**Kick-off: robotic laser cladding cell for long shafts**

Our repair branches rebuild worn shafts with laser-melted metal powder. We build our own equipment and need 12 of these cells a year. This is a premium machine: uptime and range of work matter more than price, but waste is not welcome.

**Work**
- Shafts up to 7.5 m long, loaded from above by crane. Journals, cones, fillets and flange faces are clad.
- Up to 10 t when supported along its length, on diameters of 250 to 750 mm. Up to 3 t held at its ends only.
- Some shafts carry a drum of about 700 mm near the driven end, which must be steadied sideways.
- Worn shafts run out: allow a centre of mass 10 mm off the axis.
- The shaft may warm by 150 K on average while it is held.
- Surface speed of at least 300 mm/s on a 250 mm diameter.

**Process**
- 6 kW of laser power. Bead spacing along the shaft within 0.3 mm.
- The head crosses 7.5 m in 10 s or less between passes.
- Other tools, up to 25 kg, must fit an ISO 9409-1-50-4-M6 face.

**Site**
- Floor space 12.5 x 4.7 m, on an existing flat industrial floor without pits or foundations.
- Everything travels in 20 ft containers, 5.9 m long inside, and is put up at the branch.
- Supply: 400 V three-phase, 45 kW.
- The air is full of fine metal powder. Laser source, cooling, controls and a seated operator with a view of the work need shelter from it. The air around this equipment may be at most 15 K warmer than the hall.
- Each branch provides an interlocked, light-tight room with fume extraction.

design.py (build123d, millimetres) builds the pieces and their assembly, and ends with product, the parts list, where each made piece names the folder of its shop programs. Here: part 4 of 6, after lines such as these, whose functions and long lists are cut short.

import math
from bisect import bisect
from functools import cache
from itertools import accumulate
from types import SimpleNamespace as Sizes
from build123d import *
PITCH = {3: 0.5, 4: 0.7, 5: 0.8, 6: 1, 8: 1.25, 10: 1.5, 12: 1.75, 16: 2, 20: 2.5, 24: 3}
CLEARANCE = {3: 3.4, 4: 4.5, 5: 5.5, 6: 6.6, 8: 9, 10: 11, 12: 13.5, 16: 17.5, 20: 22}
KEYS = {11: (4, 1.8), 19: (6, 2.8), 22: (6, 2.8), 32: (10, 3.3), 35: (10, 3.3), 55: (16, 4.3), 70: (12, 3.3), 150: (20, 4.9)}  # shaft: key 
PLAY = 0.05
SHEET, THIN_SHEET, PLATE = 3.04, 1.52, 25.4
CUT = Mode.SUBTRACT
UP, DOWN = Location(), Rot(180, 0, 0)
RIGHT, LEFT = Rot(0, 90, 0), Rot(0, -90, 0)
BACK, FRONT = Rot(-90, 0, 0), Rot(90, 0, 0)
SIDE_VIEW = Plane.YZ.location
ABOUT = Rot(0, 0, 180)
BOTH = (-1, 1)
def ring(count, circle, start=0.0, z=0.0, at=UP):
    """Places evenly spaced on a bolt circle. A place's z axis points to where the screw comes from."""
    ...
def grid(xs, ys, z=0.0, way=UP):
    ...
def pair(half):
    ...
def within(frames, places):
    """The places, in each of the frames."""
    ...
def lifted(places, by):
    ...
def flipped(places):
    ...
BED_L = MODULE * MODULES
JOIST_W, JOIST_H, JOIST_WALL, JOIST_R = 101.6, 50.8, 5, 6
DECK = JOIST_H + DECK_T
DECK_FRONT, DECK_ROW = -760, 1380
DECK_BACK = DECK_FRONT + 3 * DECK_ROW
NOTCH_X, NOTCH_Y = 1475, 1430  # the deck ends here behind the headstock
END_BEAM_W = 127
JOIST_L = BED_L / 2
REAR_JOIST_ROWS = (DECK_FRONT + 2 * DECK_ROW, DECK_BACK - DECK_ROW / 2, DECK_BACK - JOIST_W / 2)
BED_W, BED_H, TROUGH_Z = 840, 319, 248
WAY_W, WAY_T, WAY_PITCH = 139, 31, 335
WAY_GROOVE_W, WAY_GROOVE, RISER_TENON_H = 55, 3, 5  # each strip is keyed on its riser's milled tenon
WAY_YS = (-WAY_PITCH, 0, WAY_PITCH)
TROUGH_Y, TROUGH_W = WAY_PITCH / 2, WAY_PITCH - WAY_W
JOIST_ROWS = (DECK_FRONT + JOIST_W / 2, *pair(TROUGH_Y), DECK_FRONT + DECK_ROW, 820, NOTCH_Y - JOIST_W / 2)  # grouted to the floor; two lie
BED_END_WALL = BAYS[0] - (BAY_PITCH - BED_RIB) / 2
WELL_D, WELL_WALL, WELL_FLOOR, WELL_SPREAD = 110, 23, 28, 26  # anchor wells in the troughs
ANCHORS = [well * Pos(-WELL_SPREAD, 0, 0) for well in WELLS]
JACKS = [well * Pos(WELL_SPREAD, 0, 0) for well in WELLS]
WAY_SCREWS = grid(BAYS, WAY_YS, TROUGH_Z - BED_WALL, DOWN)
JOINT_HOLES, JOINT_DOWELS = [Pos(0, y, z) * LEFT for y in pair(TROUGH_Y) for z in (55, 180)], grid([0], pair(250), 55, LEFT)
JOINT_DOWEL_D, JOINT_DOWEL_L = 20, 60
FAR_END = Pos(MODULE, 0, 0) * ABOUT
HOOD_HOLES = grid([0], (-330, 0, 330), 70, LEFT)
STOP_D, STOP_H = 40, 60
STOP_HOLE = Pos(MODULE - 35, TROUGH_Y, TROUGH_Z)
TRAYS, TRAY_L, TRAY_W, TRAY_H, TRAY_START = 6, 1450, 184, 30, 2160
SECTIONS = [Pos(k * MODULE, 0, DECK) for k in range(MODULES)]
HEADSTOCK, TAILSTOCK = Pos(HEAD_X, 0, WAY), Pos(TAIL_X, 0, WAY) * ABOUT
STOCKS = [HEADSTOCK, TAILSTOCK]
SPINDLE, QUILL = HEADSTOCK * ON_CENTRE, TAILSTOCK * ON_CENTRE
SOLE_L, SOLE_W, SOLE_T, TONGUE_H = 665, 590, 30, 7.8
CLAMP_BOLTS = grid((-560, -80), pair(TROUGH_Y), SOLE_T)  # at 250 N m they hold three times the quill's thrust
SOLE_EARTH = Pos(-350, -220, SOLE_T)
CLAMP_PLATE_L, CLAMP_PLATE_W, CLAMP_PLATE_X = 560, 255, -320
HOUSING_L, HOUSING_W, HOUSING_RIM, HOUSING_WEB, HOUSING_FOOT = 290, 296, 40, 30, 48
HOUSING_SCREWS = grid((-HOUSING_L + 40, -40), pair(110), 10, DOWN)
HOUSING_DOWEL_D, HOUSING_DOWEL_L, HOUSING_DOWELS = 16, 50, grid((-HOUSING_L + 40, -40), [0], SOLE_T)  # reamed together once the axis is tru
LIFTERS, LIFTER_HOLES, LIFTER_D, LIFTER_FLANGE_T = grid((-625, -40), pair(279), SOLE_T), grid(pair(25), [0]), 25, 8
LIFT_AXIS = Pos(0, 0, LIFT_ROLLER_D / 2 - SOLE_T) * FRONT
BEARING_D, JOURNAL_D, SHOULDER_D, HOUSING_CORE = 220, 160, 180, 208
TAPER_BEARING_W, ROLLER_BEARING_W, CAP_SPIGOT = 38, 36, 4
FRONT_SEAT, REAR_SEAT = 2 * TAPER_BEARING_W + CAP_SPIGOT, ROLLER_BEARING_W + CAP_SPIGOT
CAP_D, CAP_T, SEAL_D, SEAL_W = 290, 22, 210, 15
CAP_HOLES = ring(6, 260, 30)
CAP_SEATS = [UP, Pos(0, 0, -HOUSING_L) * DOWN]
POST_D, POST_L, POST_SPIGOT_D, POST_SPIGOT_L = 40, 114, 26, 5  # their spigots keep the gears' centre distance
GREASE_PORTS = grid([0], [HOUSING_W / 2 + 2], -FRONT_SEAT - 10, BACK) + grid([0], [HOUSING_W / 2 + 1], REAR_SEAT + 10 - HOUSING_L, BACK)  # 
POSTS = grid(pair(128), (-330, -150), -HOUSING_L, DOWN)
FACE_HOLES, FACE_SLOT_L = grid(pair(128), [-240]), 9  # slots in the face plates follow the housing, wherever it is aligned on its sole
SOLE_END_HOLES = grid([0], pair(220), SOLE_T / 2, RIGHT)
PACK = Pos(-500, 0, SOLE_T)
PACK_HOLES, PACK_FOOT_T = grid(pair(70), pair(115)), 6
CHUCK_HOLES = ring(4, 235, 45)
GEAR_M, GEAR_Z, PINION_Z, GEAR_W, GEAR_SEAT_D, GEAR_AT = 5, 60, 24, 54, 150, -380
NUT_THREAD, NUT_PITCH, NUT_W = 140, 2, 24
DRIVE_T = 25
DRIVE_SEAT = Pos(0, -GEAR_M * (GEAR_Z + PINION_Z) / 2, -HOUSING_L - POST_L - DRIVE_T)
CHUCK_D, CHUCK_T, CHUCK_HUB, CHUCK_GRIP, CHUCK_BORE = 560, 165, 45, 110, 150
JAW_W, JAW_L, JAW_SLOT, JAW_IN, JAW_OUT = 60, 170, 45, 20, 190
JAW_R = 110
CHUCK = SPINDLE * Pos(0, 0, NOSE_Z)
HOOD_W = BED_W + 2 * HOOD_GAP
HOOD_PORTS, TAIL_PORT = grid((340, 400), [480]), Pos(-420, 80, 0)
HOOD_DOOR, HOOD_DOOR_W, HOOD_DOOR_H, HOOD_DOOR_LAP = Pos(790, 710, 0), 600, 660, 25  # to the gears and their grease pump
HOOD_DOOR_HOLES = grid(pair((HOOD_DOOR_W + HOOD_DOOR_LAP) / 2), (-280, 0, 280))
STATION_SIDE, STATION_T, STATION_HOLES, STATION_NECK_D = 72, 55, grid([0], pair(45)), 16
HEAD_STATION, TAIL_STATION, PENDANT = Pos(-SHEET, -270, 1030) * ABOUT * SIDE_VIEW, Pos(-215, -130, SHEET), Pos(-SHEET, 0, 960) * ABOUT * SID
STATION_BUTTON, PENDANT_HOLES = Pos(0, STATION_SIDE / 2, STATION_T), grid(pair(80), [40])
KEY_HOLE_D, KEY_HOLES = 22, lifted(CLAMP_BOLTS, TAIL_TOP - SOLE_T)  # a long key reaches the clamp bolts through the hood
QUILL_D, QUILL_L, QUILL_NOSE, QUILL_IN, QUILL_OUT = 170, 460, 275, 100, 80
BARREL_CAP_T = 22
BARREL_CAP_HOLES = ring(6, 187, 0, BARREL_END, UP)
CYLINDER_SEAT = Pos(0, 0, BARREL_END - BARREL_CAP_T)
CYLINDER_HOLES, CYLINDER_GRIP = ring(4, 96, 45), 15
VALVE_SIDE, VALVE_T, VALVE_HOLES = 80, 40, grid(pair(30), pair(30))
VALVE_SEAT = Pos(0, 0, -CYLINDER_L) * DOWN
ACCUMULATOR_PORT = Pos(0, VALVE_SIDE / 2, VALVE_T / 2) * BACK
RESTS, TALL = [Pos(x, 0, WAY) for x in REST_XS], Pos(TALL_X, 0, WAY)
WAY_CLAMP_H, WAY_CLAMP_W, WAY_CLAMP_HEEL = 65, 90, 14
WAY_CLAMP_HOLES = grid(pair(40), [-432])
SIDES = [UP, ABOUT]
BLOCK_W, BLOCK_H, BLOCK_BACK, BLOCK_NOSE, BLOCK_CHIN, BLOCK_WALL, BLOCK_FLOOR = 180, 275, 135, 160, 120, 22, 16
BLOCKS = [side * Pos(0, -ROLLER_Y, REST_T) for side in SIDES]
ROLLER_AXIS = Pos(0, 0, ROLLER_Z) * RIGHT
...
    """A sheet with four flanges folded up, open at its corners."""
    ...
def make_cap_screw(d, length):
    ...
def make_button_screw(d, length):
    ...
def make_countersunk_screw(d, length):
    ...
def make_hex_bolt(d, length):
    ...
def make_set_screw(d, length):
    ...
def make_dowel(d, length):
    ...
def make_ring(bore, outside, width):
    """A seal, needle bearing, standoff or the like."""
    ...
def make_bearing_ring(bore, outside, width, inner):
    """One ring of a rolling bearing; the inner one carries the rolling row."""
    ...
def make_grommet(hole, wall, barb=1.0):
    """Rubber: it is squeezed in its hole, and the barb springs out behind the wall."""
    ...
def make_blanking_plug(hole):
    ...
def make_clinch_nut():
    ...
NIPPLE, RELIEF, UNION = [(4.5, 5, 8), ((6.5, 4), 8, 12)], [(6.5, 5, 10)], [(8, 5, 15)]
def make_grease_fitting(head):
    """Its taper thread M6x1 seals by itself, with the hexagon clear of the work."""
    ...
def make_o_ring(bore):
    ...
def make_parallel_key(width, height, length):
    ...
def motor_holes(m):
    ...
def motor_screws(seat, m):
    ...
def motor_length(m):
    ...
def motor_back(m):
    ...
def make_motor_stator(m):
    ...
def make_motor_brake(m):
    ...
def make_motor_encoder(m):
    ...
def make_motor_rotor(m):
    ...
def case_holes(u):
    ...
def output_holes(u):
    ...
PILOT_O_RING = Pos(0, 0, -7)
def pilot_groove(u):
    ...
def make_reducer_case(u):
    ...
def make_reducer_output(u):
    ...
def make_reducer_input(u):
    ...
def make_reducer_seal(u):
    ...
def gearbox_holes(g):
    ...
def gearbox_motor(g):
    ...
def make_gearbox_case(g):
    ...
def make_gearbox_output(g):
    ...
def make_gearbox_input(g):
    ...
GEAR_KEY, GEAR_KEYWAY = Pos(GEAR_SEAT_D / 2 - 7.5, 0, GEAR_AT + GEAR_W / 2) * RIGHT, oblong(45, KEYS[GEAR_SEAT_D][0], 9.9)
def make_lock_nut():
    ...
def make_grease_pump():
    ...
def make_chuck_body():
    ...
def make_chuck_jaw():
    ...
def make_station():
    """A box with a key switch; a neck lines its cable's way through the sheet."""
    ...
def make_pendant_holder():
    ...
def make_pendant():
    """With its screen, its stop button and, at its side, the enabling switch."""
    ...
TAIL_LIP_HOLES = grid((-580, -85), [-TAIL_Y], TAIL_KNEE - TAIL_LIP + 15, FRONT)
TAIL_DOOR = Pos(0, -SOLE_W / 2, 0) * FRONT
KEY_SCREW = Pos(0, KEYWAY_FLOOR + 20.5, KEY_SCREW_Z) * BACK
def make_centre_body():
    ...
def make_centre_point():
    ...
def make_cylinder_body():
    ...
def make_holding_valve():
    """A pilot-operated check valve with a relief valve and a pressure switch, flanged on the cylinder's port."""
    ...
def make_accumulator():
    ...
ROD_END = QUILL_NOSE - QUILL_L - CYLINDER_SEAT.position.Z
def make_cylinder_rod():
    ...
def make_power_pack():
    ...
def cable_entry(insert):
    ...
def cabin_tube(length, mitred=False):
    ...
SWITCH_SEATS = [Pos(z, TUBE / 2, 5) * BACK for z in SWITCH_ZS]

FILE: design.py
def make_door_post():
    with BuildPart() as post:
        box_tube(TUBE, TUBE, DOOR_POST_WALL, TUBE_R, POST_H)
        tap(SWITCH_SEATS, 4, DOOR_POST_WALL, through=True)
    return post.part


def make_long_roof_rail():
    with BuildPart() as rail:
        add(cabin_tube(CABIN_L, mitred=True))
        tap(grid([CABIN_L / 2 + roof + x for roof in ROOF_XS for x in ROOF_SCREW_XS], [TUBE / 2], TUBE / 2 - ROOF_SCREW_DROP, BACK), 4, TUBE_WALL, through=True)
    return rail.part


def make_short_roof_rail():
    return cabin_tube(CABIN_W, mitred=True)


def make_cabin_sill():
    with BuildPart() as sill:
        add(cabin_tube(BAY_L))
        drill(SILL_PORTS, PORT_D, TUBE, TUBE)
    return sill.part


def make_back_rail():
    return cabin_tube(BAY_L)


def make_side_rail():
    return cabin_tube(BAY_W)


def wall_panel(length, width):
    with BuildPart() as panel:
        pan(length, width, PANEL_LIP)
    return panel.part


ROOF_HOLES = within(SIDES, grid(ROOF_SCREW_XS, [BAY_W / 2 - THIN_SHEET], ROOF_SCREW_DROP, FRONT))


def make_roof_panel():
    with BuildPart() as panel:
        pan(ROOF_L, BAY_W, PANEL_LIP)
        drill(ROOF_HOLES, CLEARANCE[4], THIN_SHEET)
    return panel.part


def slotted_panel():
    with BuildPart() as panel:
        pan(BAY_L / 2, BAY_H, PANEL_LIP)
        with BuildSketch(), Locations(*SLOTS):
            SlotOverall(SLOT_L, SLOT_W)
        extrude(amount=THIN_SHEET, mode=CUT)
    return panel.part


def make_back_panel():
    """The air leaves here, behind the chiller."""
    with BuildPart() as panel:
        add(slotted_panel())
        drill(SUPPLY_PORTS, GLAND_HOLE, 0, THIN_SHEET)
    return panel.part


def make_fan_panel():
    with BuildPart() as panel:
        add(slotted_panel())
        drill(within(FAN, FAN_HOLES), CLEARANCE[6], 0, THIN_SHEET)
        drill([FAN * FAN_NECK], FAN_NECK_D + 0.5, 0, THIN_SHEET)
    return panel.part


def make_fan():
    """A box outside the wall, with filters, fans and a room that spreads their air over the slots."""
    with BuildPart() as fan:
        prism(oblong(FAN_L, FAN_H, 10), -FAN_T, 0)
        block(*pair(672), *pair(262), -60, 0, CUT)
        for x in pair(330):  # intakes
            block(x - 296, x + 296, -270, 270, -FAN_T, -FAN_T + 20, CUT)
        block(FAN_L / 2 - 5, FAN_L / 2 + 3, -280, 280, -FAN_T + 20, -FAN_T + 140)  # door to the filters
        rounds([(FAN_NECK_D, -5, FAN_NECK_L)], at=FAN_NECK)
        drill([FAN_NECK * Pos(0, 0, FAN_NECK_L)], 9, 20)
        drill(FAN_HOLES, 6, 10)
    return fan.part


def make_left_panel():
    return wall_panel(BAY_W, BAY_H)


def make_right_panel():
    return wall_panel(BAY_W - DOOR_W - TUBE, POST_H)


def make_front_pane():
    with BuildPart() as pane:
        prism(oblong(PANE_L, BAY_H - 2 * GASKET_BASE), -PANE_T / 2, PANE_T / 2)
    return pane.part


def make_pane_strip():
    with BuildPart() as strip:
        prism(oblong(PANE_STRIP_W, BAY_H - 2 * GASKET_W - 2), -1.5 * PANE_T, -PANE_T / 2)
    return strip.part


def make_glazing_gasket():
    inset = lambda by: oblong(BAY_L - 2 * by, BAY_H - 2 * by)
    with BuildPart() as gasket:
        prism(inset(0) - inset(GASKET_W), -GASKET_T / 2, GASKET_T / 2)
        prism(inset(GASKET_BASE), -PANE_T / 2, PANE_T / 2, mode=CUT)
    return gasket.part


def door_outline(inset, radius=0):
    return oblong(DOOR_W - 2 * DOOR_GAP - 2 * inset, DOOR_H - 2 * inset, radius)


def make_door_frame():
    with BuildPart() as frame:
        prism(door_outline(0, 4) - door_outline(DOOR_BORDER, 8), -SHEET, 0)
    return frame.part


def make_door_pane():
    with BuildPart() as pane:
        prism(door_outline(8, 4), -SHEET - TAPE_T - DOOR_PANE_T, -SHEET - TAPE_T)
    return pane.part


def make_glazing_tape():
    with BuildPart() as tape:
        prism(door_outline(10) - door_outline(22), -SHEET - TAPE_T, -SHEET)
    return tape.part


def make_door_handle():
    with BuildPart() as handle:
        with BuildLine(Plane.YZ) as path:
            FilletPolyline((-HANDLE_L / 2, 0), (-HANDLE_L / 2, HANDLE_OUT), (HANDLE_L / 2, HANDLE_OUT), (HANDLE_L / 2, 0), radius=HANDLE_BEND)
        with BuildSketch(Plane.XY), Locations((0, -HANDLE_L / 2)):
            Circle(HANDLE_D / 2)
        sweep(path=path.wire())
    return handle.part


def make_hinge_half(fixed):
    """A weld-on hinge: the fixed half carries the pin."""
    z0, z1, side = (-HINGE_L, 0, 1) if fixed else (0, HINGE_L, -1)
    with BuildPart() as half:
        rounds([(HINGE_D - 1, z0, z1)])
        block(-HINGE_D / 2, -HINGE_D / 2 + 4, 0, side * 28, z0, z1)
        rounds([(8, 0, 30)]) if fixed else rounds([(8 + 2 * PLAY, 0, 31)], CUT)
    return half.part


SWITCH_MOUNT = Pos(sum(SWITCH_ZS) / 2, TUBE / 2, 5) * BACK
SWITCH_FACE = TUBE / 2 - SHEET - TAPE_T - DOOR_PANE_T + 5


def make_door_switch():
    with BuildPart() as switch:
        block(-45, 45, -10, SWITCH_FACE, 0, 25)
        drill(within(SWITCH_MOUNT.inverse(), SWITCH_SEATS), CLEARANCE[4], 0, 25)
    return switch.part


def cabinet(length, width, height):
    """A bought cabinet on its plinth, with a door toward -y."""
    prism(oblong(length - 40, width - 40, 10), 0, 60)
    prism(oblong(length, width, 15), 60, height)
    block(-length / 2 + 30, length / 2 - 30, -width / 2 - 8, -width / 2, 90, height - 30)
    block(length / 2 - 80, length / 2 - 60, -width / 2 - 30, -width / 2, height / 2, height / 2 + 140)


def make_chiller():
    with BuildPart() as chiller:
        cabinet(780, 700, 900)
        prism(oblong(700, 600, 30), 900, 1180)
        rounds([(480, 1180, 1220)])
        for z in range(140, 500, 45):
            block(-300, 250, -360, -352, z, z + 20, CUT)
    return chiller.part


def make_controller():
    with BuildPart() as controller:
        cabinet(560, 600, 1230)
    return controller.part


def make_laser_source():
    with BuildPart() as laser:
        cabinet(620, 560, 1040)
    return laser.part


def make_powder_feeder():
    with BuildPart() as feeder:
        cabinet(525, 300, 600)
        for x in pair(120):
            rounds([(170, 600, 680), (110, 680, 915), (125, 915, 945)], at=Pos(x, 0, 0))
    return feeder.part


BUTTON_SEAT = Pos(165, -100, 800)


def make_console():
    with BuildPart() as console:
        cabinet(430, 320, 800)
        block(-190, 110, -110, 120, 800, 806)
        drill([BUTTON_SEAT], 22, 30)
    return console.part


def make_stop_button():
    with BuildPart() as button:
        turned([(22, -28, 0), (30, 0, 14), (40, 14, 28)], lead_in=2)
    return button.part


def make_chair():
    with BuildPart() as chair:
        rounds([(380, 0, 25), (50, 25, 300), (380, 300, 360)])
        block(150, 180, -25, 25, 360, 460)
        prism(oblong(380, 300, 140, (0, 540)), 130, 170, SIDE_VIEW)
    return chair.part


# ================================================================ parts list

COPIES, BODIES, PIECES, SCREW_LENGTHS = {}, {"frame": []}, {}, {}

GREEN, GREY, WHITE, BLACK = "#27422c paint", "#c4c4c4 paint", "#d0d0d0 paint", "#1c1f1c paint"
MILD, STRUCTURAL, C45, ALLOY, GEAR_STEEL = "mild steel S235", "structural steel S355", "steel C45", "alloy steel 42CrMo4", "case-hardening steel 16MnCr5"
IRON, A356, AL6061 = "cast iron", "aluminium A356", "aluminium 6061-T6"
SCREW_SHAPES = {"ISO4762": make_cap_screw, "ISO7380": make_button_screw, "ISO10642": make_countersunk_screw, "ISO4017": make_hex_bolt, "ISO4026": make_set_screw}

def put(name, piece, places, body):
    """Copies of a piece. Several bodies share the places evenly."""
    places, bodies = places if isinstance(places, list) else [places], body if isinstance(body, list) else [body]
    COPIES[name] = [place * piece for place in places]
    for k in range(len(places)):
        BODIES.setdefault(bodies[k * len(bodies) // len(places)], []).append(f"{name}-{k + 1}")
    return COPIES[name]


def made(name, material, finish, places, body="frame", like=None, **more):
    folder = (like or name).lower().replace(" ", "_")
    PIECES[name] = {"folder": folder, "material": material, "finish": finish, **more}
    return put(name, globals()["make_" + folder](), places, body)


def bought(name, piece, what, places, body="frame", kg=None, finish="steel", material="steel", **more):
    PIECES[name] = {"bought": what, **({"grams": round(1000 * kg, 1), "finish": finish, "material": material} if kg else {}), **more}
    return put(name, piece, places, body)


def screws(name, d, length, places, body="frame", standard="ISO4762"):
    """Wherever a drive shakes them they are set with medium thread locker, which the parts list leaves out"""
    SCREW_LENGTHS[name] = length
    return bought(name, SCREW_SHAPES[standard](d, length), f"{standard} M{d}x{length}", places, body)


def threads(places, d, depth, male=False, pitch=None):
    return [{"male": male, "d": d, "pitch": pitch or PITCH[d], "from": place.position, "to": (place * Pos(0, 0, -depth)).position} for place in places]


def grommets(name, hole, wall, places, body="frame", barb=1.0):
    piece = make_grommet(hole, wall, barb)
    return bought(name, piece, f"rubber cable bush {hole}x{wall:.0f}", places, body, piece.volume * RUBBER_KG, "black rubber", "rubber EPDM")


def plugs(name, hole, places, body="frame"):
    return bought(name, make_blanking_plug(hole), f"rubber blanking plug {hole}", places, body, 0.003, "#27422c plastic", "rubber EPDM")


def grease_fittings(name, what, head, places, body="frame"):
    return bought(name, make_grease_fitting(head), f"{what}, taper thread M6x1", places, body, 0.004, "nickel", "brass", threads=threads([UP], 6, 5, True))


def o_rings(name, bore, places, body, rubber="NBR", stretch=0):
    piece = make_o_ring(bore + stretch)
    return bought(name, piece, f"O-ring {bore:g}x{O_RING_CORD} {rubber}", places, body, piece.volume * RUBBER_KG, "black rubber", f"rubber {rubber}")


def half(name, piece, what, places, body, kg, inner):
    return bought(name, make_bearing_ring(*piece, inner), what, places, body, kg)


# ---------------------------------------------------------------- drive trains

SPINDLE_DRIVE, CARRIAGE_DRIVE = SPINDLE * DRIVE_SEAT, CARRIAGE * TRACK_DRIVE
SPINDLE_MESH = Rot(0, 0, 180 / PINION_Z)
RACK_MESH = Rot(0, 0, 90 + math.degrees((ARM_X + TRACK_DRIVE_X - RACK_START) / RACK_PINION_R))
J1_MESH = BASE * Pos(0, 0, TURRET_Z) * Rot(0, 0, J1_MOTOR_ANGLE) * DOWN
WRIST_MOTOR = "0.4 kW, 1.3 N m, 6000 rpm, 200 V 2.8 A"
MOTORS = {  # size, rating, kg, place, the body that carries it
    "Spindle": (SERVO_SPINDLE, "7.5 kW, 48 N m, 1500 rpm, 400 V 26 A", 38, SPINDLE_DRIVE * gearbox_motor(SPINDLE_GEARBOX), "frame"),
    "Track": (SERVO_2KW, "2 kW, 6.4 N m, 5000 rpm, 200 V 12 A", 9, CARRIAGE_DRIVE * gearbox_motor(TRACK_GEARBOX), "carriage"),
    "J1": (SERVO_2KW, "2 kW, 6.4 N m, 5000 rpm, 200 V 12 A", 9, BASE * J1_MOTOR, "turret"),
    "J2": (SERVO_3KW, "3 kW, 9.6 N m, 5000 rpm, 200 V 18 A", 11, BASE * J2_MOTOR, "turret"),
    "J3": (SERVO_1KW, "1.2 kW, 3.9 N m, 6000 rpm, 200 V 7 A", 4, ELBOW * J3_MOTOR, "elbow"),
    "J4": (SERVO_HOLLOW, "with hollow shaft, " + WRIST_MOTOR, 1.6, ELBOW * J4_MOTOR, "elbow"),
    "J5": (SERVO_WRIST, WRIST_MOTOR, 1.6, WRIST * J5_MOTOR, "forearm"),
    "J6": (SERVO_WRIST_TAPPED, "with tapped flange, " + WRIST_MOTOR, 1.6, HAND * J6_SEAT * Pos(0, 0, -ADAPTER_T), "wrist")}
MOTOR_PARTS = {"stator": (make_motor_stator, 0.55), "brake": (make_motor_brake, 0.17), "encoder": (make_motor_encoder, 0.06), "rotor": (make_motor_rotor, 0.22)}
REDUCERS = {  # size, kind; place and body of the case, of the output and of the input
    "J1": (J1_UNIT, "hollow cycloidal reducer, 980 N m", (BASE * J1_SEAT, "turret"), (BASE * J1_OUTPUT, "carriage"), (J1_MESH, "J1 input")),
    "J2": (J2_UNIT, "cycloidal reducer, 1000 N m", (BASE * J2_SEAT, "turret"), (SHOULDER * J2_OUTPUT, "upper arm"), (BASE * J2_SEAT, "J2 rotor")),
    "J3": (J3_UNIT, "cycloidal reducer, 412 N m", (ELBOW * J3_SEAT, "elbow"), (SHOULDER * J3_OUTPUT, "upper arm"), (ELBOW * J3_SEAT, "J3 rotor")),
    "J4": (J4_UNIT, "hollow strain wave reducer size 32, 118 N m, tilting moment 580 N m", (FOREARM, "elbow"), (FOREARM, "forearm"), (FOREARM, "J4 rotor")),
    "J5": (J5_UNIT, "flat strain wave reducer size 25, 63 N m", (WRIST * J5_SEAT, "forearm"), (WRIST * J5_SEAT, "wrist"), (WRIST * J5_SEAT, "J5 input")),
    "J6": (J6_UNIT, "strain wave reducer size 20, 33 N m", (HAND * J6_SEAT, "wrist"), (HAND * J6_SEAT, "tool"), (HAND * J6_SEAT, "J6 rotor"))}
REDUCER_PARTS = {"case": (make_reducer_case, 0), "output": (make_reducer_output, 1), "input": (make_reducer_input, 2), "seal": (make_reducer_seal, 0)}
GEARING_KG, RUBBER_KG = 7.4e-6, 1.4e-6  # a cubic millimetre
GEARBOXES = {"Spindle": (SPINDLE_GEARBOX, 48, SPINDLE_DRIVE, SPINDLE_MESH, "frame"), "Track": (TRACK_GEARBOX, 10, CARRIAGE_DRIVE, RACK_MESH, "carriage")}


def motor(axis, part):
    m, rating, kg, place, body = MOTORS[axis]
    make, share = MOTOR_PARTS[part]
    tapped = {("J6", "stator"): threads(motor_holes(m), m.screw, m.flange), ("J4", "encoder"): threads(within(motor_back(m), SLEEVE_BUSH_HOLES), 3, 7)}.get((axis, part), [])
    if (axis, part) in (("J4", "brake"), ("J5", "encoder"), ("J6", "stator")):
        tapped += threads([m.socket], PLUG_THREAD, PLUG_DEPTH, False, 1)
    if m is SERVO_2KW and part == "rotor":
        tapped += threads([SHAFT_END], *SHAFT_END_TAP)
    what = f"AC servo motor {rating}, with {'shaft seal, ' * bool(m.o_ring)}24 V brake and {'safety-rated ' * (axis != 'Spindle')}absolute encoder"
    return bought(f"{axis} {part}", make(m), what, place, f"{axis} rotor" if part == "rotor" else body, kg * share, "steel" if part == "rotor" else GREEN, **({"threads": tapped} if tapped else {}))


def motor_socket(axis):
    m, rating, kg, place, body = MOTORS[axis]
    return place * m.socket


def motor_o_ring(axis):
    m, rating, kg, place, body = MOTORS[axis]
    return o_rings(f"{axis} motor O-ring", m.o_ring, place * Pos(0, 0, -O_RING_GROOVE / 2), body)


def motor_bolts(axis, length):
    m, rating, kg, place, body = MOTORS[axis]
    return screws(f"{axis} motor screw", m.screw, length, motor_screws(place, m), body)


def reducer(axis, part):
    u, kind, *seats = REDUCERS[axis]
    make, k = REDUCER_PARTS[part]
    piece = make(u)
    look = {"case": {"finish": GREEN}, "seal": {"finish": "black rubber", "material": "rubber NBR"}, "output": {"threads": threads(output_holes(u), *u.tap)}}.get(part, {})
    if u is J1_UNIT and part == "input":
        look = {"threads": threads(J1_INPUT_HOLES, *J1_INPUT_TAP)}
    return bought(f"{axis} reducer {part}", piece, f"{kind}, {u.ratio}:1, with output bearing and lip seal", *seats[k], piece.volume * (RUBBER_KG if part == "seal" else GEARING_KG), **look)


def case_o_ring(axis):
    u, kind, (place, body), *others = REDUCERS[axis]
    return o_rings(f"{axis} case O-ring", pilot_groove(u) - 1, place * PILOT_O_RING, body, stretch=0.5)


def case_bolts(axis, length):
    u, kind, (place, body), *others = REDUCERS[axis]
    holes = flipped(lifted(case_holes(u), u.flange[0])) if u is J5_UNIT else lifted(case_holes(u), u.flange[1])
    return screws(f"{axis} case screw", u.screw, length, within(place, holes), body)


def output_bolts(axis, grip, length):
    u, kind, case, (place, body), shaft = REDUCERS[axis]
    return screws(f"{axis} output screw", u.tap[0], length, within(place, lifted(output_holes(u), grip)), body)


def gearbox(axis, part):
    g, kg, place, mesh, body = GEARBOXES[axis]
    tapped = threads(gearbox_holes(g), g.screw, 2.5 * g.screw) + threads(within(gearbox_motor(g), flipped(motor_holes(g.motor))), g.motor.screw, 24)
    name, what = f"{axis} gearbox {part}", f"planetary gearbox size {g.d}, {g.ratio}:1"
    if part == "case":
        return bought(name, make_gearbox_case(g), what, place, body, 0.62 * kg, BLACK, threads=tapped)
    if part == "output":
        return bought(name, make_gearbox_output(g), what, place * mesh, f"{axis} pinion", 0.36 * kg)
    return bought(name, make_gearbox_input(g), what, place, f"{axis} rotor", 0.02 * kg)


# ---------------------------------------------------------------- places and bodies of the repeated groups

STOCK_BODIES = ["frame", "tailstock"]
JAWS = [CHUCK * slot * Pos(JAW_R, 0, CHUCK_T - JAW_SLOT) for slot in ring(4, 0)]
JAW_BODIES = [f"jaw {k + 1}" for k in range(len(JAWS))]
FRONT_BEARINGS = [SPINDLE * Pos(0, 0, -FRONT_SEAT + k * TAPER_BEARING_W) for k in (0, 1)]
REAR_BEARING = SPINDLE * Pos(0, 0, CAP_SPIGOT - HOUSING_L)
HOOD_BACK = Pos(0, HOOD_W / 2 + SHEET, DECK) * FRONT
CENTRE = QUILL * Pos(0, 0, QUILL_NOSE)
VALVE = QUILL * CYLINDER_SEAT * VALVE_SEAT
STATIONS = [SECTIONS[0] * HEAD_STATION, QUILL * TAIL_STATION]
LIFTER, LIFT_AXES = "sprung lifting roller 19x12, 2.4 kN, lift 0.5, flanged", within(within(TAILSTOCK, LIFTERS), [LIFT_AXIS])
LIFT_BODIES = [f"lifter roller {k + 1}" for k in range(len(LIFTERS))]
REST_BODIES = [f"rest {k + 1}" for k in range(len(RESTS))]
LEAD_BODIES = [f"{rest} screw" for rest in REST_BODIES]
BLOCK_BODIES = [f"{rest} {side} block" for rest in REST_BODIES for side in ("near", "far")]
ROLLER_BODIES = [body.replace("block", "roller") for body in BLOCK_BODIES]
REST_BLOCKS = within(RESTS, BLOCKS)
CHEEK_BODIES, CHEEKS, ROLLERS = [body.replace("block", "cheeks") for body in BLOCK_BODIES], within(REST_BLOCKS, [CHEEK_VIEW]), within(REST_BLOCKS, [ROLLER_AXIS])
SPHERICAL_BEARING = "sealed spherical roller bearing 22205-2RS, 25x52x23, C0 44 kN"
LEAD_NUTS = within(REST_BLOCKS, [LEAD_NUT_SEAT])
COLLARS = within(within(RESTS, [LEAD_AXIS]), [Pos(0, 0, YOKE_T / 2), Pos(0, 0, -YOKE_T / 2 - COLLAR_W)])
CLAMP_SCREWS = lifted(flipped(WAY_CLAMP_HOLES), WAY_CLAMP_H)
NEAR_FINGER, FAR_FINGER = FINGERS = within(TALL * Pos(0, 0, FINGER_Z), SIDES)
KEEPERS = [NEAR_FINGER * Pos(0, 0, SHOE_T), FAR_FINGER * Pos(0, 0, FORK_T)]
NEEDLE_BEARING = (PIN_D + 2 * PLAY, NEEDLE_D, NEEDLE_W)
BEAM_BUSHES = lifted(BEAM_PORTS + flipped(BEAM_PORTS), BEAM_W / 2)
RAILS = within(TRACK, grid([TRACK_START + RAIL_START + k * RAIL_L for k in range(RAIL_LENGTHS)], pair(GAUGE / 2), RAIL_SEAT))
COVER_SEAT = CARRIAGE * PUMP * Pos(0, 0, PUMP_COVER_H)
CHAIN_ENDS, CHAIN_BODIES = [TRACK * CHAIN_FIXED, CARRIAGE * CHAIN_MOVING], ["frame", "carriage"]
PANEL_FACE = BASE * PANEL * Pos(0, 0, PANEL_T)
PULLEYS, PULLEY_BODIES = [WRIST * Pos(0, 0, PULLEY_Z), WRIST * Pos(BELT_SPAN, 0, PULLEY_Z) * ABOUT], ["J5 input", "J5 bevel"]
WRIST_COVERS = [WRIST * Pos(0, 0, FORK_LEFT) * DOWN, WRIST * Pos(0, 0, FORK_RIGHT)]
SUPPORT = WRIST * Pos(0, 0, FORK_RIGHT - SUPPORT_BEARING[2] - 2)
NEAR, FAR_X, FAR_Y, RAIL_Z = TUBE / 2, CABIN_L - TUBE / 2, CABIN_W - TUBE / 2, POST_H + TUBE / 2
ACROSS = Rot(0, 0, 90)
DOOR_POST = CABIN * Pos(FAR_X, TUBE + DOOR_W + NEAR, POST_H) * ABOUT * RIGHT
GLAZING = CABIN * Pos(CABIN_L / 2, GASKET_T / 2 + 4, CABIN_H / 2) * FRONT
DOOR = CABIN * Pos(CABIN_L, TUBE + DOOR_W / 2, POST_H / 2) * SIDE_VIEW
HINGES = within(CABIN * DOOR_AXIS, [Pos(0, 0, z) for z in HINGE_ZS])
HANDLE_Y = DOOR_GAP + DOOR_BORDER / 2 - DOOR_W / 2
HANDLE_REACH = DOOR_W / 2 - HANDLE_Y
DOOR_SWING = 180 - math.degrees(math.atan2(HANDLE_OUT - HINGE_D / 2, HANDLE_REACH) + math.asin((HANDLE_D - HINGE_D) / 2 / math.hypot(HANDLE_OUT - HINGE_D / 2, HANDLE_REACH)))
BACK_WALL, FAN_WALL = within(CABIN * Pos(CABIN_L / 2, CABIN_W, CABIN_H / 2), grid(pair(BAY_L / 4), [0], 0, FRONT))
GLANDS = [*within(BACK_WALL, flipped(SUPPLY_PORTS)), TAILSTOCK * TAIL_DOOR * TAIL_PORT * Pos(0, 0, SHEET)]
GLAND_NUTS, GLAND_BODIES = flipped(lifted(GLANDS[:3], -THIN_SHEET) + lifted(GLANDS[3:], -SHEET)), ["frame"] * 3 + ["tailstock"]
SHORT_PLATE = SECTIONS[0] * Pos(0, DECK_BACK - DECK_ROW, 0)
EARTHS = {"deck": SHORT_PLATE * DECK_EARTH, "bed": HEADSTOCK * SOLE_EARTH, "track": CHAIN_ENDS[0] * POST_EARTH, "carriage": CHAIN_ENDS[1] * DRIVER_EARTH, "tailstock": TAILSTOCK * SOLE_EARTH}
CHILLER, CONTROLLER, LASER, FEEDER, CONSOLE, CHAIR = (Pos(x, y, DECK) for x, y in ((2285, 2750), (2980, 2950), (3600, 2950), (4480, 3130), (4200, 2600), (4330, 2200)))
ROOFS = within(CABIN * Pos(CABIN_L / 2, CABIN_W / 2, CABIN_H), grid(ROOF_XS, [0], 0, DOWN))
GREASE_PAIRS, GREASE_BODIES = [within(BASE, J1_GREASE), within(BASE, J2_GREASE), within(ELBOW, J3_GREASE)[::-1]], ["turret", "turret", "elbow"]
SLEEVE_BUSH = ELBOW * J4_MOTOR * motor_back(SERVO_HOLLOW)
HOLDERS = [BASE * PEDESTAL_HOLDER, *(SHOULDER * lid * Pos(0, 0, SHEET) * Rot(0, 0, turn) for lid, turn in zip(LIDS, LID_HOLDER_TURNS)), WRIST * FORK_HOLDER, TOOL * BRACKET_HOLDER]
HOLDER_BODIES = ["carriage", "upper arm", "upper arm", "forearm", "tool"]
HYBRID_PLUG, PLUG_THREADS = "keyed hybrid motor plug M12x1, 250 V 12 A with eight signal contacts", threads([UP], PLUG_THREAD, PLUG_DEPTH - 0.5, True, 1)


def at_both_ends(axes, width, bearing_w):
    return within(axes, [side * Pos(0, 0, width / 2 - bearing_w) for side in (UP, DOWN)])


# ================================================================ words of the product

X, Y, Z = Vector(1, 0, 0), Vector(0, 1, 0), Vector(0, 0, 1)
ALL = slice(None)


def along(place):
    return Plane(place).z_dir


def copies(*names, which=ALL):
    return [copy for name in names for copy in [f"{name}-{k + 1}" for k in range(len(COPIES[name]))][which]]


def shape_of(copy):
    name, _, number = copy.rpartition("-")
    return COPIES[name][int(number) - 1]


def paired(kind, first, second):
    """Joins the copies of the first piece, in even shares, to those of the second."""
    many, few = copies(first), copies(second)
    return [[copy, few[k * len(few) // len(many)], kind] for k, copy in enumerate(many)]


def seams(kind, first, second):
    """Joins the straight members of the two lists wherever they lie face to face."""
    boxes = {copy: shape_of(copy).bounding_box() for copy in copies(*first, *second)}
    shared = lambda a, b: sorted(min(p, q) - max(r, s) for p, q, r, s in zip(a.max, b.max, a.min, b.min))
    pairs = {tuple(sorted((a, b))) for a in copies(*first) for b in copies(*second) if a != b}
    return [[a, b, kind] for a, b in sorted(pairs) if (lap := shared(boxes[a], boxes[b]))[0] > -0.01 and lap[1] > 1]


def joint(kind, name, on, moves, place, axis=None, **more):
    return {"name": name, "type": kind, "on": on, "moves": moves, "at": place.position, "axis": axis or along(place), **more}


def rotor(name, on, place):
    return joint("hinge", name, on, name, place)


def stops(name, *ends):
    return [{"joint": name, "at": at, "between": [a, b]} for at, a, b in ends]


def couple(follows, drive, ratio, follower, driver, **more):
    return {"follows": follows, "drive": drive, "ratio": ratio, "between": [f"{follower}-1", f"{driver}-1"], **more}


def drive(name, axis, rated, peak, speed):
    return {"joint": name, "by": copies(f"{axis} stator", f"{axis} rotor"), "rated": rated, "peak": peak, "speed": speed, "brake": True}


def fit(name, travel, way=None, which=ALL, singly=False):
    """Steps that put the copies of a piece, each along its own z axis unless a way is given. Those that come the same way go in one step."""
    steps = {}
    for k, copy in enumerate(copies(name, which=which)):
        side = way if isinstance(way, Vector) else Vector(*(way or Z_OWN)).transform(Plane(shape_of(copy).location).reverse_transform, is_direction=True)
        side = [round(c, 6) for c in side]
        steps.setdefault((*side, k * singly), {"put": [], "from": side, "travel": travel})["put"].append(copy)
    return list(steps.values())


Z_OWN, BEHIND = (0, 0, 1), (0, 0, -1)


def screw_in(*names, which=ALL):
    return [step for name in names for step in fit(name, SCREW_LENGTHS[name] + 1, which=which)]


def unit(names, travel, way, which=ALL):
    return [{"put": copies(*names, which=which), "from": way, "travel": travel}]


def aside(name, travel, way, *steps, **more):
    """A group that is built aside and then put as one."""
    steps = [step for part in steps for step in part]
    own = [step for step in steps if "group" not in step]
    return [*(step for step in steps if "group" in step), {"group": name, "steps": own}, {"put": ["@" + name], "from": way, "travel": travel, **more}]


def sealed(names, o_ring, travel, way):
    """A unit that gets its O-ring on the bench, if it has one."""
    return aside(o_ring + " on its unit", travel, way, unit(names, 10, way), fit(o_ring, 70, -way)) if o_ring in COPIES else unit(names, travel, way)


def motor_in(axis, travel=None):
    m, rating, kg, place, body = MOTORS[axis]
    return sealed([f"{axis} {part}" for part in MOTOR_PARTS], f"{axis} motor O-ring", travel or m.reach + 10, -along(place)) + screw_in(f"{axis} motor screw")


def reducer_in(axis, way, travel=70):
    return sealed([f"{axis} reducer {part}" for part in REDUCER_PARTS], f"{axis} case O-ring", travel, way) + screw_in(f"{axis} case screw")


def gearbox_in(axis):
    g, kg, place, mesh, body = GEARBOXES[axis]
    return unit([f"{axis} gearbox {part}" for part in ("case", "output", "input")], g.reach + 10, -along(place)) + screw_in(f"{axis} gearbox screw")


def one(k, count=1):
    return slice(k * count, (k + 1) * count)


def bed_steps(k):
    """A section gets its ways on the bench, and is then slid on to its neighbour's dowels."""
    section = aside(f"bed {k + 1}", 100, X if k else Z, fit("Bed section", 10, Z, one(k)), fit("Way strip", 50, Z, one(k, len(WAY_YS))),
                    screw_in("Way screw", which=one(k, len(WAY_SCREWS))), fit("Bed dowel", 40, X, one(k, len(JOINT_DOWELS))))
    return section + [{"put": [screw], "path": [112 * X, 400 * Z]} for screw in copies("Bed joint screw", which=one(k - 1, len(JOINT_HOLES)))]


def track_steps(k):
    """A module of the track is welded, stress relieved and milled, and then set on the deck."""
    floor = fit("Chain floor", 160, Z, one(k - 1)) if 0 < k < TRACK_MODULES - 1 else fit("End tie", 160, Z, one(bool(k))) + fit("End chain floor", 160, Z, one(bool(k)))
    return aside(f"track {k + 1}", 200, Z, fit("Track tie", 160, Z, one(k, len(TIE_XS))), fit("Track beam", 160, Z, one(k, 2)), floor, fit("Chain post", 160, Z, one(k)),
                 fit("Rack ledge", 160, Z, one(k)), fit("Rail pad", 30, Z, one(k, 2)))


def rest_steps(k):
    """A low rest, built on the bench and set on the ways."""
    mouths, rings = [along(place * ROLLER_MOUTH) for place in REST_BLOCKS], ["Roller bearing", "Roller bearing inner ring"]
    blocks = [step for n in (2 * k, 2 * k + 1) for step in aside(
        BLOCK_BODIES[n], 400, Y * (1 if n % 2 else -1), fit("Rest block", 10, Z, one(n)),
        [{"put": [nut], "path": [-10 * along(shape_of(nut).location), 320 * mouths[n]]} for nut in copies("Cheek nut", which=one(n, 2))],
        aside(ROLLER_BODIES[n], 130, mouths[n], fit("Rest roller", 10, Z, one(n)), unit(rings, 25, along(ROLLERS[n]), one(2 * n)), fit("Roller pin", BLOCK_W, BEHIND, one(n)),
              unit(rings, 60, -along(ROLLERS[n]), one(2 * n + 1))),
        fit("Left cheek", 20, BEHIND, one(n)), fit("Right cheek", 20, which=one(n)), fit("Cheek screw", 51, which=one(n, 4)))]
    lead = aside(LEAD_BODIES[k], 100, Z, fit("Lead screw", 10, Z, one(k)), fit("Screw yoke", LEAD_L, -Y, one(k)), fit("Screw collar", LEAD_L, -Y, one(2 * k)), fit("Screw collar", LEAD_L, Y, one(2 * k + 1)),
                 screw_in("Collar screw", which=one(k, 2)), fit("Lead nut", 400, BEHIND, one(k, 2)))
    return aside(REST_BODIES[k], 100, Z, fit("Rest base", 10, Z, one(k)), lead, screw_in("Yoke screw", which=one(k, 2)), blocks, fit("Lead nut screw", 21, which=one(k, 8)))


def cable(d, *legs, bend=None, finish="black rubber"):
    """A leg is a body, a frame and corners in that frame. The cable runs straight between them and rounds each on five diameters,
    or on the radius that a corner gives as its fourth number, where there is room."""
    corners = [(body, (frame * Pos(*p[:3])).position) for body, frame, *local in legs for p in local]
    radii = [p[3] if len(p) > 3 else bend or 5 * d for body, frame, *local in legs for p in local]
    runs = [b - a for (_, a), (_, b) in zip(corners, corners[1:])]
    needs = [0, *(radius * math.tan(math.radians(a.get_angle(b)) / 2) for radius, a, b in zip(radii[1:], runs, runs[1:])), 0]
    crowding = [max((p + q) / (0.98 * run.length), 1) for run, p, q in zip(runs, needs, needs[1:])]
    through = [[*corners[0], runs[0].normalized()]]
    for k, (body, p) in enumerate(corners[1:-1], 1):
        reach, a, b = needs[k] / max(crowding[k - 1:k + 1]), runs[k - 1].normalized(), runs[k].normalized()
        through += [[body, p - a * reach, a], [body, p + b * reach, b]] if reach > 0.5 else [[body, p, a]]
    return {"d": d, "finish": finish, "through": through + [[*corners[-1], runs[-1].normalized()]]}


def plug(axis, kind):
    m, rating, kg, place, body = MOTORS[axis]
    x, z, lead = (0.85 * m.frame, 0.2 * m.frame - m.stator, 0.5 * m.frame) if kind == "power" else (0.62 * m.frame, m.encoder / 2 - motor_length(m), 0.3 * m.frame)
    return body, place, (x + lead, 0, z), (x, 0, z)


def port_x(port, shift):
    return PORT_X + port * PORT_PITCH + shift


def cabin_run(port, shift=0, start=None):
    """From the controller through the sill, up to the track's far beam."""
    x, z, lane = port_x(port, shift), DECK + NEAR, 2805 + 25 * port + shift
    floor = start or [(lane, 2670, z), (lane, 2330 - 25 * port - shift, z), (x, 2330 - 25 * port - shift, z)]
    return "frame", UP, *floor, (x, 1800, z), (x, 1560, DECK + PORT_Z)


CHAIN_LANES = [(9, 8), (8, -10), (-8, 10), (-9, -8), (0, 0)]  # outward and upward in the chain


def chain_run(out=0, up=0):
    """From the chain's fixed end round its bend to the moving end."""
    z, far, near = CHAIN_Z + up, CHAIN_FIXED.position.Y + out, CHAIN_MOVING.position.Y - out
    return [("frame", CHAIN_ENDS[0], (CHAIN_END_L / 2, out, up)), ("frame", TRACK, (CHAIN_APEX + out, far, z, CHAIN_R + out), (CHAIN_APEX + out, near, z, CHAIN_R + out)),
            ("carriage", CHAIN_ENDS[1], (-CHAIN_END_L / 2, out, up))]


def track_run(port, lane, shift=0, start=None):
    """Through the track's beam and the drag chain, and up through the carriage's port."""
    (out, up), (x, y, z), row = CHAIN_LANES[lane], (CARRIAGE_PORT * ring(5, 60)[lane]).position, 24 * port + shift - 60
    return [cabin_run(port, shift, start), ("frame", TRACK, (port_x(port, shift), row, PORT_Z), (CHAIN_FIXED.position.X - 500, row, PORT_Z)), ("frame", CHAIN_ENDS[0], (-160, out, up)),
            *chain_run(out, up), ("carriage", CHAIN_ENDS[1], (130, out, up)), ("carriage", CARRIAGE, (x, y, -120), (x, y, 110))]


def bed_run(port, shift, row):
    return [cabin_run(port, shift), ("frame", UP, (port_x(port, shift), row + 30, DECK + PORT_Z), (PORT_X - 150, row, DECK + 10))]


def hood_run(port, shift, row, bush, up=0):
    """Across the track's trough, along the bed, and in through the back of the headstock."""
    x, z = HOOD_PORTS[bush].position.X + shift, DECK + HOOD_PORTS[bush].position.Y + up
    return [*bed_run(port, shift, row), ("frame", UP, (x, row, DECK + 10), (x, 540, z), (x, 330, z))]


def earth(name, body, *legs):
    return cable(5, *legs, (body, EARTHS[name], (0, 40, 3), (0, 6, 3)), finish="#7ab51d plastic")

def supply_run(k, inside=65):
    """From the works, in through a gland of the cabin's back wall."""
    x, y, z = GLANDS[k].position
    return "frame", UP, (x, y + 420, 12), (x, y + 290, 12), (x, y + 130, z), (x, y - inside, z, inside - 12)


def oil_line(*points):
    return cable(4, ("carriage", CARRIAGE * PUMP_PORT, (75, -12, 15), (3, -2, 15), (3, -2, -CARRIAGE_T - 12)), ("carriage", CARRIAGE, *((x, y, -12) for x, y in points)), finish="white plastic")


def grease_line(outlet, x, y, z, drop):
    """From the headstock's pump up its far side to a bearing's union, or to the pinion's teeth."""
    start, side = PACK.position.X + 20 * outlet, 200 + 8 * outlet
    return cable(4, ("frame", HEADSTOCK, (start, 65, 70), (start, side, 70), (x, side, z + drop), *[(x, y, z + drop)] * bool(drop), (x, y, z)), finish="white plastic")


def switch_run(port, shift, end, tie):
    """Inside the far beams to a limit switch."""
    x, y, way = port_x(port, shift), GAUGE / 2, math.copysign(1, end - PORT_X)
    return [cabin_run(port, shift), ("frame", TRACK, (x, y + 10, PORT_Z), (x + 80 * way, y, 14), (end + 25 * way, y, 14), (end + 25 * way, y - 120, 40)), ("frame", TRACK * tie * SENSOR_SEAT, (0, 0, -SENSOR_BACK - 45), (0, 0, -SENSOR_BACK))]


def to_socket(socket, insert):
    entry = PANEL_FACE * socket * cable_entry(insert)
    x = entry.position.X - ARM_X
    return [("carriage", PEDESTAL, (x, 110, PEDESTAL_PORT_Z - 10), (x, 340, PEDESTAL_PORT_Z + 5)), ("carriage", entry, (0, 0, 45), (0, 0, 0))]


def board_lead(d, plug, x, y, height):
    """From the back of a socket to a plug on the brake board."""
    return cable(d, ("carriage", BASE * PANEL, (x, y, PANEL_T - 14), (x, y, PANEL_T - BOARD_GAP - BOARD_T - height)), ("carriage", BASE * PANEL * BOARD * plug, (0, 0, height), (0, 0, 0)))


def lead_start(lane):
    """On the back of the signal socket for the encoders of J1 to J3, else on that of the power socket."""
    spot = SIGNAL_SOCKET * Pos(0, 4 * lane - 24, 0) if lane in (1, 3, 5) else POWER_SOCKET * Pos(10 * lane - 40, 4, 0)
    return PANEL_FACE * spot * Pos(0, 0, -14) * DOWN


def base_run(lane):
    """From the sockets up through the hollow of J1."""
    (x, y, z), start, level = ring(9, 28)[lane].position, lead_start(lane), 22 + 3 * lane
    return [("carriage", start, (0, 0, 0), (0, 0, 40)), ("carriage", BASE, (0.7 * (start.position.X - ARM_X), 85, level), (x, y, level)), ("turret", BASE, (x, y, 200), (x, y, CABLE_TUBE_Z[1] + 50))]


def arm_run(lane):
    """A loop over J2, up inside the upper arm, and into the loop under J3. Each loop is longer than its way at the ends of the joint's range."""
    x, y, z = (ring(4, 12) + ring(4, 19.6, 45))[lane].position
    low, high = (SHOULDER * port * Pos(s * x, y, 0) for s, port in zip(BOTH, ARM_PORTS))
    return [("turret", BASE, (10 + x, 10 + y, 700 + y), (10 + x, -230 - y, 690 + y)), ("upper arm", low, (0, 0, 83 + x), (0, 0, -42 - x)), ("upper arm", high, (0, 0, -42 - x), (0, 0, 50)),
            ("elbow", ELBOW, (30, y - 300, 45 + x))]


def cowl_run(port, z=0):
    x = COWL_PORTS[port][1]
    return "elbow", ELBOW, (x, -230, z), (x, 20, z)


def sleeve_run(side):
    """Two leads lie side by side in the sleeve, and twist along its whole length."""
    z = side * (HYBRID_D / 2 + 0.2)
    return [cowl_run("leads", z), ("elbow", ELBOW, (COWL_PORTS["leads"][1], J3_OFFSET, z, 3 * HYBRID_D)), ("forearm", FOREARM, (z, 0, 100))]


def held(k, *offsets):
    """Corners of the process line on the axis of one of its holders."""
    return HOLDER_BODIES[k], HOLDERS[k], *((x, 0, HOLDER_H, FIBRE_R) for x in offsets)


if __name__ == "__main__":
    assembly = Compound(children=[
        *made("Joist", MILD, GREY, grid((0, JOIST_L), JOIST_ROWS, JOIST_H / 2) + grid([JOIST_L], REAR_JOIST_ROWS, JOIST_H / 2)),  # Joist
        *made("Short joist", MILD, GREY, grid([NOTCH_X], REAR_JOIST_ROWS, JOIST_H / 2)),  # Short joist
        *made("Right edge beam", MILD, GREY, Pos(BED_L + END_BEAM_W / 2, DECK_FRONT, DECK / 2) * ACROSS),  # Right edge beam
        *made("Left edge beam", MILD, GREY, Pos(-DECK / 2, DECK_FRONT, DECK / 2) * ACROSS),  # Left edge beam
        *made("Notch edge beam", MILD, GREY, Pos(NOTCH_X - DECK / 2, NOTCH_Y, DECK / 2) * ACROSS),  # Notch edge beam
        *made("Bed deck plate", MILD, GREY, within(SECTIONS, [Pos(0, DECK_FRONT, 0)])),  # Bed deck plate
        *made("Notched deck plate", MILD, GREY, SECTIONS[0] * Pos(0, DECK_FRONT + DECK_ROW, 0)),  # Notched deck plate
        *made("Track deck plate", MILD, GREY, within(SECTIONS[1:], [Pos(0, DECK_FRONT + DECK_ROW, 0)])),  # Track deck plate
        *made("Short deck plate", MILD, GREY, SHORT_PLATE),  # Short deck plate
        *made("Rear deck plate", MILD, GREY, within(SECTIONS[1:], [Pos(0, DECK_BACK - DECK_ROW, 0)])),  # Rear deck plate

        *made("Bed section", IRON, GREEN, SECTIONS),  # Bed section
        *made("Way strip", C45, "steel", within(SECTIONS, grid([0], WAY_YS, BED_H - WAY_GROOVE))),  # Way strip
        *screws("Way screw", 10, 110, within(SECTIONS, WAY_SCREWS)),  # Way screw
        *bought("Bed dowel", make_dowel(JOINT_DOWEL_D, JOINT_DOWEL_L), f"ISO2338 {JOINT_DOWEL_D}x{JOINT_DOWEL_L}", within(SECTIONS[1:], flipped(lifted(JOINT_DOWELS, JOINT_DOWEL_L / 2)))),  # Bed dowel
        *screws("Bed joint screw", 20, 70, within(SECTIONS[1:], flipped(lifted(JOINT_HOLES, -BED_END_WALL)))),  # Bed joint screw
        *screws("Jack bolt", 16, 35, within(SECTIONS, lifted(JACKS, 35 - WELL_FLOOR)), standard="ISO4017"),  # Jack bolt
        *screws("Bed anchor", 12, 40, within(SECTIONS, ANCHORS)),  # Bed anchor
        *plugs("Blanking plug", 20, within(SECTIONS[-1] * FAR_END, JOINT_HOLES + JOINT_DOWELS)),  # Blanking plug
        *made("Way stop", MILD, GREEN, SECTIONS[-1] * STOP_HOLE),  # Way stop
        *screws("Way stop screw", 12, 80, SECTIONS[-1] * STOP_HOLE * Pos(0, 0, STOP_H)),  # Way stop screw
        *made("Powder tray", "steel DC01", GREEN, grid([TRAY_START + (k + 0.5) * TRAY_L for k in range(TRAYS)], pair(TROUGH_Y), DECK + TROUGH_Z)),  # Powder tray

        *made("Sole plate", STRUCTURAL, "steel", STOCKS, STOCK_BODIES),  # Sole plate
        *made("Clamp plate", STRUCTURAL, "steel", within(STOCKS, [Pos(CLAMP_PLATE_X, 0, -WAY_T) * side * Pos(0, TROUGH_Y, 0) for side in SIDES]), STOCK_BODIES),  # Clamp plate
        *screws("Clamp bolt", 20, 90, within(STOCKS, CLAMP_BOLTS), STOCK_BODIES),  # Clamp bolt
        *made("Spindle housing", IRON, GREEN, [SPINDLE, QUILL], STOCK_BODIES),  # Spindle housing
        *screws("Housing screw", 16, 45, within(STOCKS, HOUSING_SCREWS), STOCK_BODIES),  # Housing screw
        *bought("Housing dowel", make_dowel(HOUSING_DOWEL_D, HOUSING_DOWEL_L), f"ISO2338 {HOUSING_DOWEL_D}x{HOUSING_DOWEL_L}", within(STOCKS, lifted(HOUSING_DOWELS, -HOUSING_DOWEL_L / 2)), STOCK_BODIES),  # Housing dowel
        *half("Front bearing cup", (JOURNAL_D, BEARING_D, TAPER_BEARING_W), "tapered roller bearing 32932, of a matched pair", FRONT_BEARINGS, "frame", 1.4, False),  # Front bearing cup
        *half("Front bearing cone", (JOURNAL_D, BEARING_D, TAPER_BEARING_W), "tapered roller bearing 32932, of a matched pair", FRONT_BEARINGS, "spindle", 2.8, True),  # Front bearing cone
        *half("Rear bearing outer ring", (JOURNAL_D, BEARING_D, ROLLER_BEARING_W), "cylindrical roller bearing NCF 2932", REAR_BEARING, "frame", 1.4, False),  # Rear bearing outer ring
        *half("Rear bearing inner ring", (JOURNAL_D, BEARING_D, ROLLER_BEARING_W), "cylindrical roller bearing NCF 2932", REAR_BEARING, "spindle", 2.6, True),  # Rear bearing inner ring
        *made("Bearing cap", C45, "steel", within(SPINDLE, CAP_SEATS)),  # Bearing cap
        *bought("Spindle seal", make_ring(SHOULDER_D, SEAL_D + 0.3, SEAL_W), "radial lip seal 180x210x15", within(SPINDLE, lifted(CAP_SEATS, CAP_T - SEAL_W)), kg=0.2, finish="black rubber", material="rubber NBR"),  # Spindle seal
        *screws("Bearing cap screw", 10, 40, within(within(SPINDLE, CAP_SEATS), lifted(CAP_HOLES, CAP_T))),  # Bearing cap screw
        *made("Spindle", ALLOY, "steel", SPINDLE, "spindle", threads=threads([Pos(0, 0, GEAR_AT - 2)], NUT_THREAD, NUT_W - 2, True, NUT_PITCH)),  # Spindle
        *made("Bearing sleeve", C45, "steel", SPINDLE * Pos(0, 0, REAR_SEAT - HOUSING_L), "spindle"),  # Bearing sleeve
        *made("Seal sleeve", C45, "steel", SPINDLE * Pos(0, 0, GEAR_AT + GEAR_W), "spindle"),  # Seal sleeve
        *bought("Spindle key", make_parallel_key(KEYS[GEAR_SEAT_D][0], 12, 45), "parallel key DIN 6885 A 20x12x45", SPINDLE * GEAR_KEY, "spindle", 0.09),  # Spindle key
        *made("Spindle gear", GEAR_STEEL, "steel", SPINDLE * Pos(0, 0, GEAR_AT), "spindle"),  # Spindle gear
        *bought("Spindle nut", make_lock_nut(), "lock nut KM 28, M140x2", SPINDLE * Pos(0, 0, GEAR_AT - NUT_W), "spindle", 1.6, threads=threads([Pos(0, 0, NUT_W)], NUT_THREAD, NUT_W, False, NUT_PITCH)),  # Spindle nut
        *made("Drive post", C45, "steel", within(SPINDLE, POSTS)),  # Drive post
        *made("Drive plate", MILD, GREEN, SPINDLE_DRIVE),  # Drive plate
        *screws("Drive post screw", 16, 170, within(SPINDLE, lifted(POSTS, POST_L + DRIVE_T))),  # Drive post screw
        *gearbox("Spindle", "case"),  # Spindle gearbox case
        *gearbox("Spindle", "output"),  # Spindle gearbox output
        *gearbox("Spindle", "input"),  # Spindle gearbox input
        *screws("Spindle gearbox screw", 12, 50, within(SPINDLE_DRIVE, lifted(gearbox_holes(SPINDLE_GEARBOX), DRIVE_T))),  # Spindle gearbox screw
        *made("Spindle pinion", GEAR_STEEL, "steel", SPINDLE_DRIVE * SPINDLE_MESH * Pos(0, 0, SPINDLE_GEARBOX.reach - GEAR_W - 4), "Spindle pinion"),  # Spindle pinion
        *motor("Spindle", "stator"),  # Spindle stator
        *motor("Spindle", "brake"),  # Spindle brake
        *motor("Spindle", "encoder"),  # Spindle encoder
        *motor("Spindle", "rotor"),  # Spindle rotor
        *motor_bolts("Spindle", 40),  # Spindle motor screw
        *bought("Chuck", make_chuck_body(), "four-jaw independent chuck 560 with operating screws, short taper 11", CHUCK, "spindle", 215),  # Chuck
        *bought("Chuck jaw", make_chuck_jaw(), "four-jaw independent chuck 560 with operating screws, short taper 11", JAWS, JAW_BODIES, 7.5),  # Chuck jaw
        *screws("Chuck screw", 20, 140, within(CHUCK, lifted(CHUCK_HOLES, CHUCK_GRIP)), "spindle"),  # Chuck screw
        *made("Headstock face", MILD, GREEN, SPINDLE),  # Headstock face
        *screws("Headstock face screw", 6, 12, lifted(within(SPINDLE, FACE_HOLES) + within(HEADSTOCK, SOLE_END_HOLES), SHEET), standard="ISO7380"),  # Headstock face screw
        *made("Headstock hood", MILD, GREEN, SECTIONS[0]),  # Headstock hood
        *made("Headstock front", MILD, GREEN, Pos(0, -HOOD_W / 2, DECK) * FRONT),  # Headstock front
        *made("Headstock back", MILD, GREEN, HOOD_BACK),  # Headstock back
        *grommets("Hood bush", PORT_D, SHEET, within(HOOD_BACK, flipped(HOOD_PORTS))),  # Hood bush
        *screws("Headstock hood screw", 16, 25, within(SECTIONS[0], lifted(HOOD_HOLES, SHEET)), standard="ISO4017"),  # Headstock hood screw
        *bought("Headstock door nut", make_clinch_nut(), "CLINCH M5", within(HOOD_BACK * HOOD_DOOR, lifted(HOOD_DOOR_HOLES, SHEET))),  # Headstock door nut
        *made("Headstock door", MILD, GREEN, HOOD_BACK * HOOD_DOOR * DOWN),  # Headstock door
        *screws("Headstock door screw", 5, 10, within(HOOD_BACK * HOOD_DOOR * DOWN, lifted(HOOD_DOOR_HOLES, SHEET)), standard="ISO7380"),  # Headstock door screw
        *bought("Grease pump", make_grease_pump(), "grease lubricator 24 V 20 W with 1 l tank and three metered outlets", HEADSTOCK * PACK, kg=4, finish=BLACK),  # Grease pump
        *screws("Grease pump screw", 8, 20, within(HEADSTOCK * PACK, lifted(PACK_HOLES, PACK_FOOT_T))),  # Grease pump screw
        *grease_fittings("Grease union", "straight union for 4 mm tube", UNION, within(SPINDLE, GREASE_PORTS)),  # Grease union
        *bought("Control station", make_station(), "control box 24 V with key-operated jog switch", STATIONS, STOCK_BODIES, 0.3, "yellow plastic", "PC", threads=threads(flipped(STATION_HOLES), 5, 10) + threads([STATION_BUTTON], 22, 30, False, 1)),  # Control station
        *screws("Station screw", 5, 12, within(STATIONS, flipped(lifted(STATION_HOLES, -SHEET))), STOCK_BODIES, "ISO7380"),  # Station screw
        *bought("Pendant holder", make_pendant_holder(), "wall pocket for the teach pendant", SECTIONS[0] * PENDANT, kg=0.5, finish="black plastic", material="ABS", threads=threads(flipped(PENDANT_HOLES), 5, 10)),  # Pendant holder
        *screws("Pendant holder screw", 5, 12, within(SECTIONS[0] * PENDANT, flipped(lifted(PENDANT_HOLES, -SHEET))), standard="ISO7380"),  # Pendant holder screw
        *bought("Pendant", make_pendant(), "teach pendant 24 V with emergency stop, enabling switch and 20 m lead", SECTIONS[0] * PENDANT, kg=1.1, finish="grey plastic", material="ABS"),  # Pendant

        *made("Quill barrel", C45, GREEN, QUILL, "tailstock"),  # Quill barrel
        *screws("Barrel screw", 10, 40, within(QUILL, lifted(CAP_HOLES, CAP_T)), "tailstock"),  # Barrel screw
        *made("Barrel cap", C45, "steel", QUILL * CYLINDER_SEAT, "tailstock"),  # Barrel cap
        *screws("Barrel cap screw", 8, 40, within(QUILL, lifted(flipped(BARREL_CAP_HOLES), BARREL_CAP_T)), "tailstock"),  # Barrel cap screw
        *screws("Key screw", 12, 20, QUILL * KEY_SCREW, "tailstock", "ISO4026"),  # Key screw
        *made("Quill", C45, "steel", QUILL, "quill"),  # Quill
        *bought("Cylinder", make_cylinder_body(), "hydraulic cylinder 63/36 x 180, 160 bar", QUILL * CYLINDER_SEAT, "tailstock", 7, BLACK, threads=threads(CYLINDER_HOLES, 10, 22) + threads(within(VALVE_SEAT, VALVE_HOLES), 6, 14)),  # Cylinder
        *bought("Cylinder rod", make_cylinder_rod(), "hydraulic cylinder 63/36 x 180, 160 bar", QUILL * CYLINDER_SEAT, "quill", 3, threads=threads([Pos(0, 0, ROD_END + 34)], 24, 34, True)),  # Cylinder rod
        *screws("Cylinder screw", 10, 35, within(QUILL * CYLINDER_SEAT, lifted(CYLINDER_HOLES, CYLINDER_GRIP)), "tailstock"),  # Cylinder screw
        *bought("Holding valve", make_holding_valve(), "flanged holding valve: pilot check valve, relief valve 80 bar and 24 V pressure switch", VALVE, "tailstock", 2, BLACK, threads=threads([ACCUMULATOR_PORT], 16, 14, False, 1.5)),  # Holding valve
        *screws("Holding valve screw", 6, 50, within(VALVE, lifted(VALVE_HOLES, VALVE_T)), "tailstock"),  # Holding valve screw
        *bought("Accumulator", make_accumulator(), "piston accumulator 0.15 l, charged to 35 bar, M16x1.5", VALVE * ACCUMULATOR_PORT, "tailstock", 1.2, BLACK, threads=threads([UP], 16, 12, True, 1.5)),  # Accumulator
        *bought("Live centre", make_centre_body(), "heavy live centre, 60 degrees, Morse 6, with draw-off nut", CENTRE, "quill", 5.3),  # Live centre
        *bought("Centre point", make_centre_point(), "heavy live centre, 60 degrees, Morse 6, with draw-off nut", CENTRE, "centre point", 1.8),  # Centre point
        *bought("Power pack", make_power_pack(), "hydraulic power pack 400 V 0.75 kW, 70 bar, with solenoid and relief valves", TAILSTOCK * PACK, "tailstock", 22, BLACK),  # Power pack
        *screws("Power pack screw", 8, 20, within(TAILSTOCK * PACK, lifted(PACK_HOLES, PACK_FOOT_T)), "tailstock"),  # Power pack screw
        *made("Tailstock hood", MILD, GREEN, TAILSTOCK, "tailstock"),  # Tailstock hood
        *plugs("Hood plug", KEY_HOLE_D, within(TAILSTOCK, KEY_HOLES), "tailstock"),  # Hood plug
        *bought("Door nut", make_clinch_nut(), "CLINCH M5", within(TAILSTOCK, flipped(lifted(TAIL_LIP_HOLES, -2 * SHEET))), "tailstock"),  # Door nut
        *made("Tailstock face", MILD, GREEN, QUILL, "tailstock"),  # Tailstock face
        *made("Tailstock end", MILD, GREEN, QUILL * Pos(0, 0, -SOLE_L - SHEET), "tailstock"),  # Tailstock end
        *made("Tailstock door", MILD, GREEN, TAILSTOCK * TAIL_DOOR, "tailstock"),  # Tailstock door
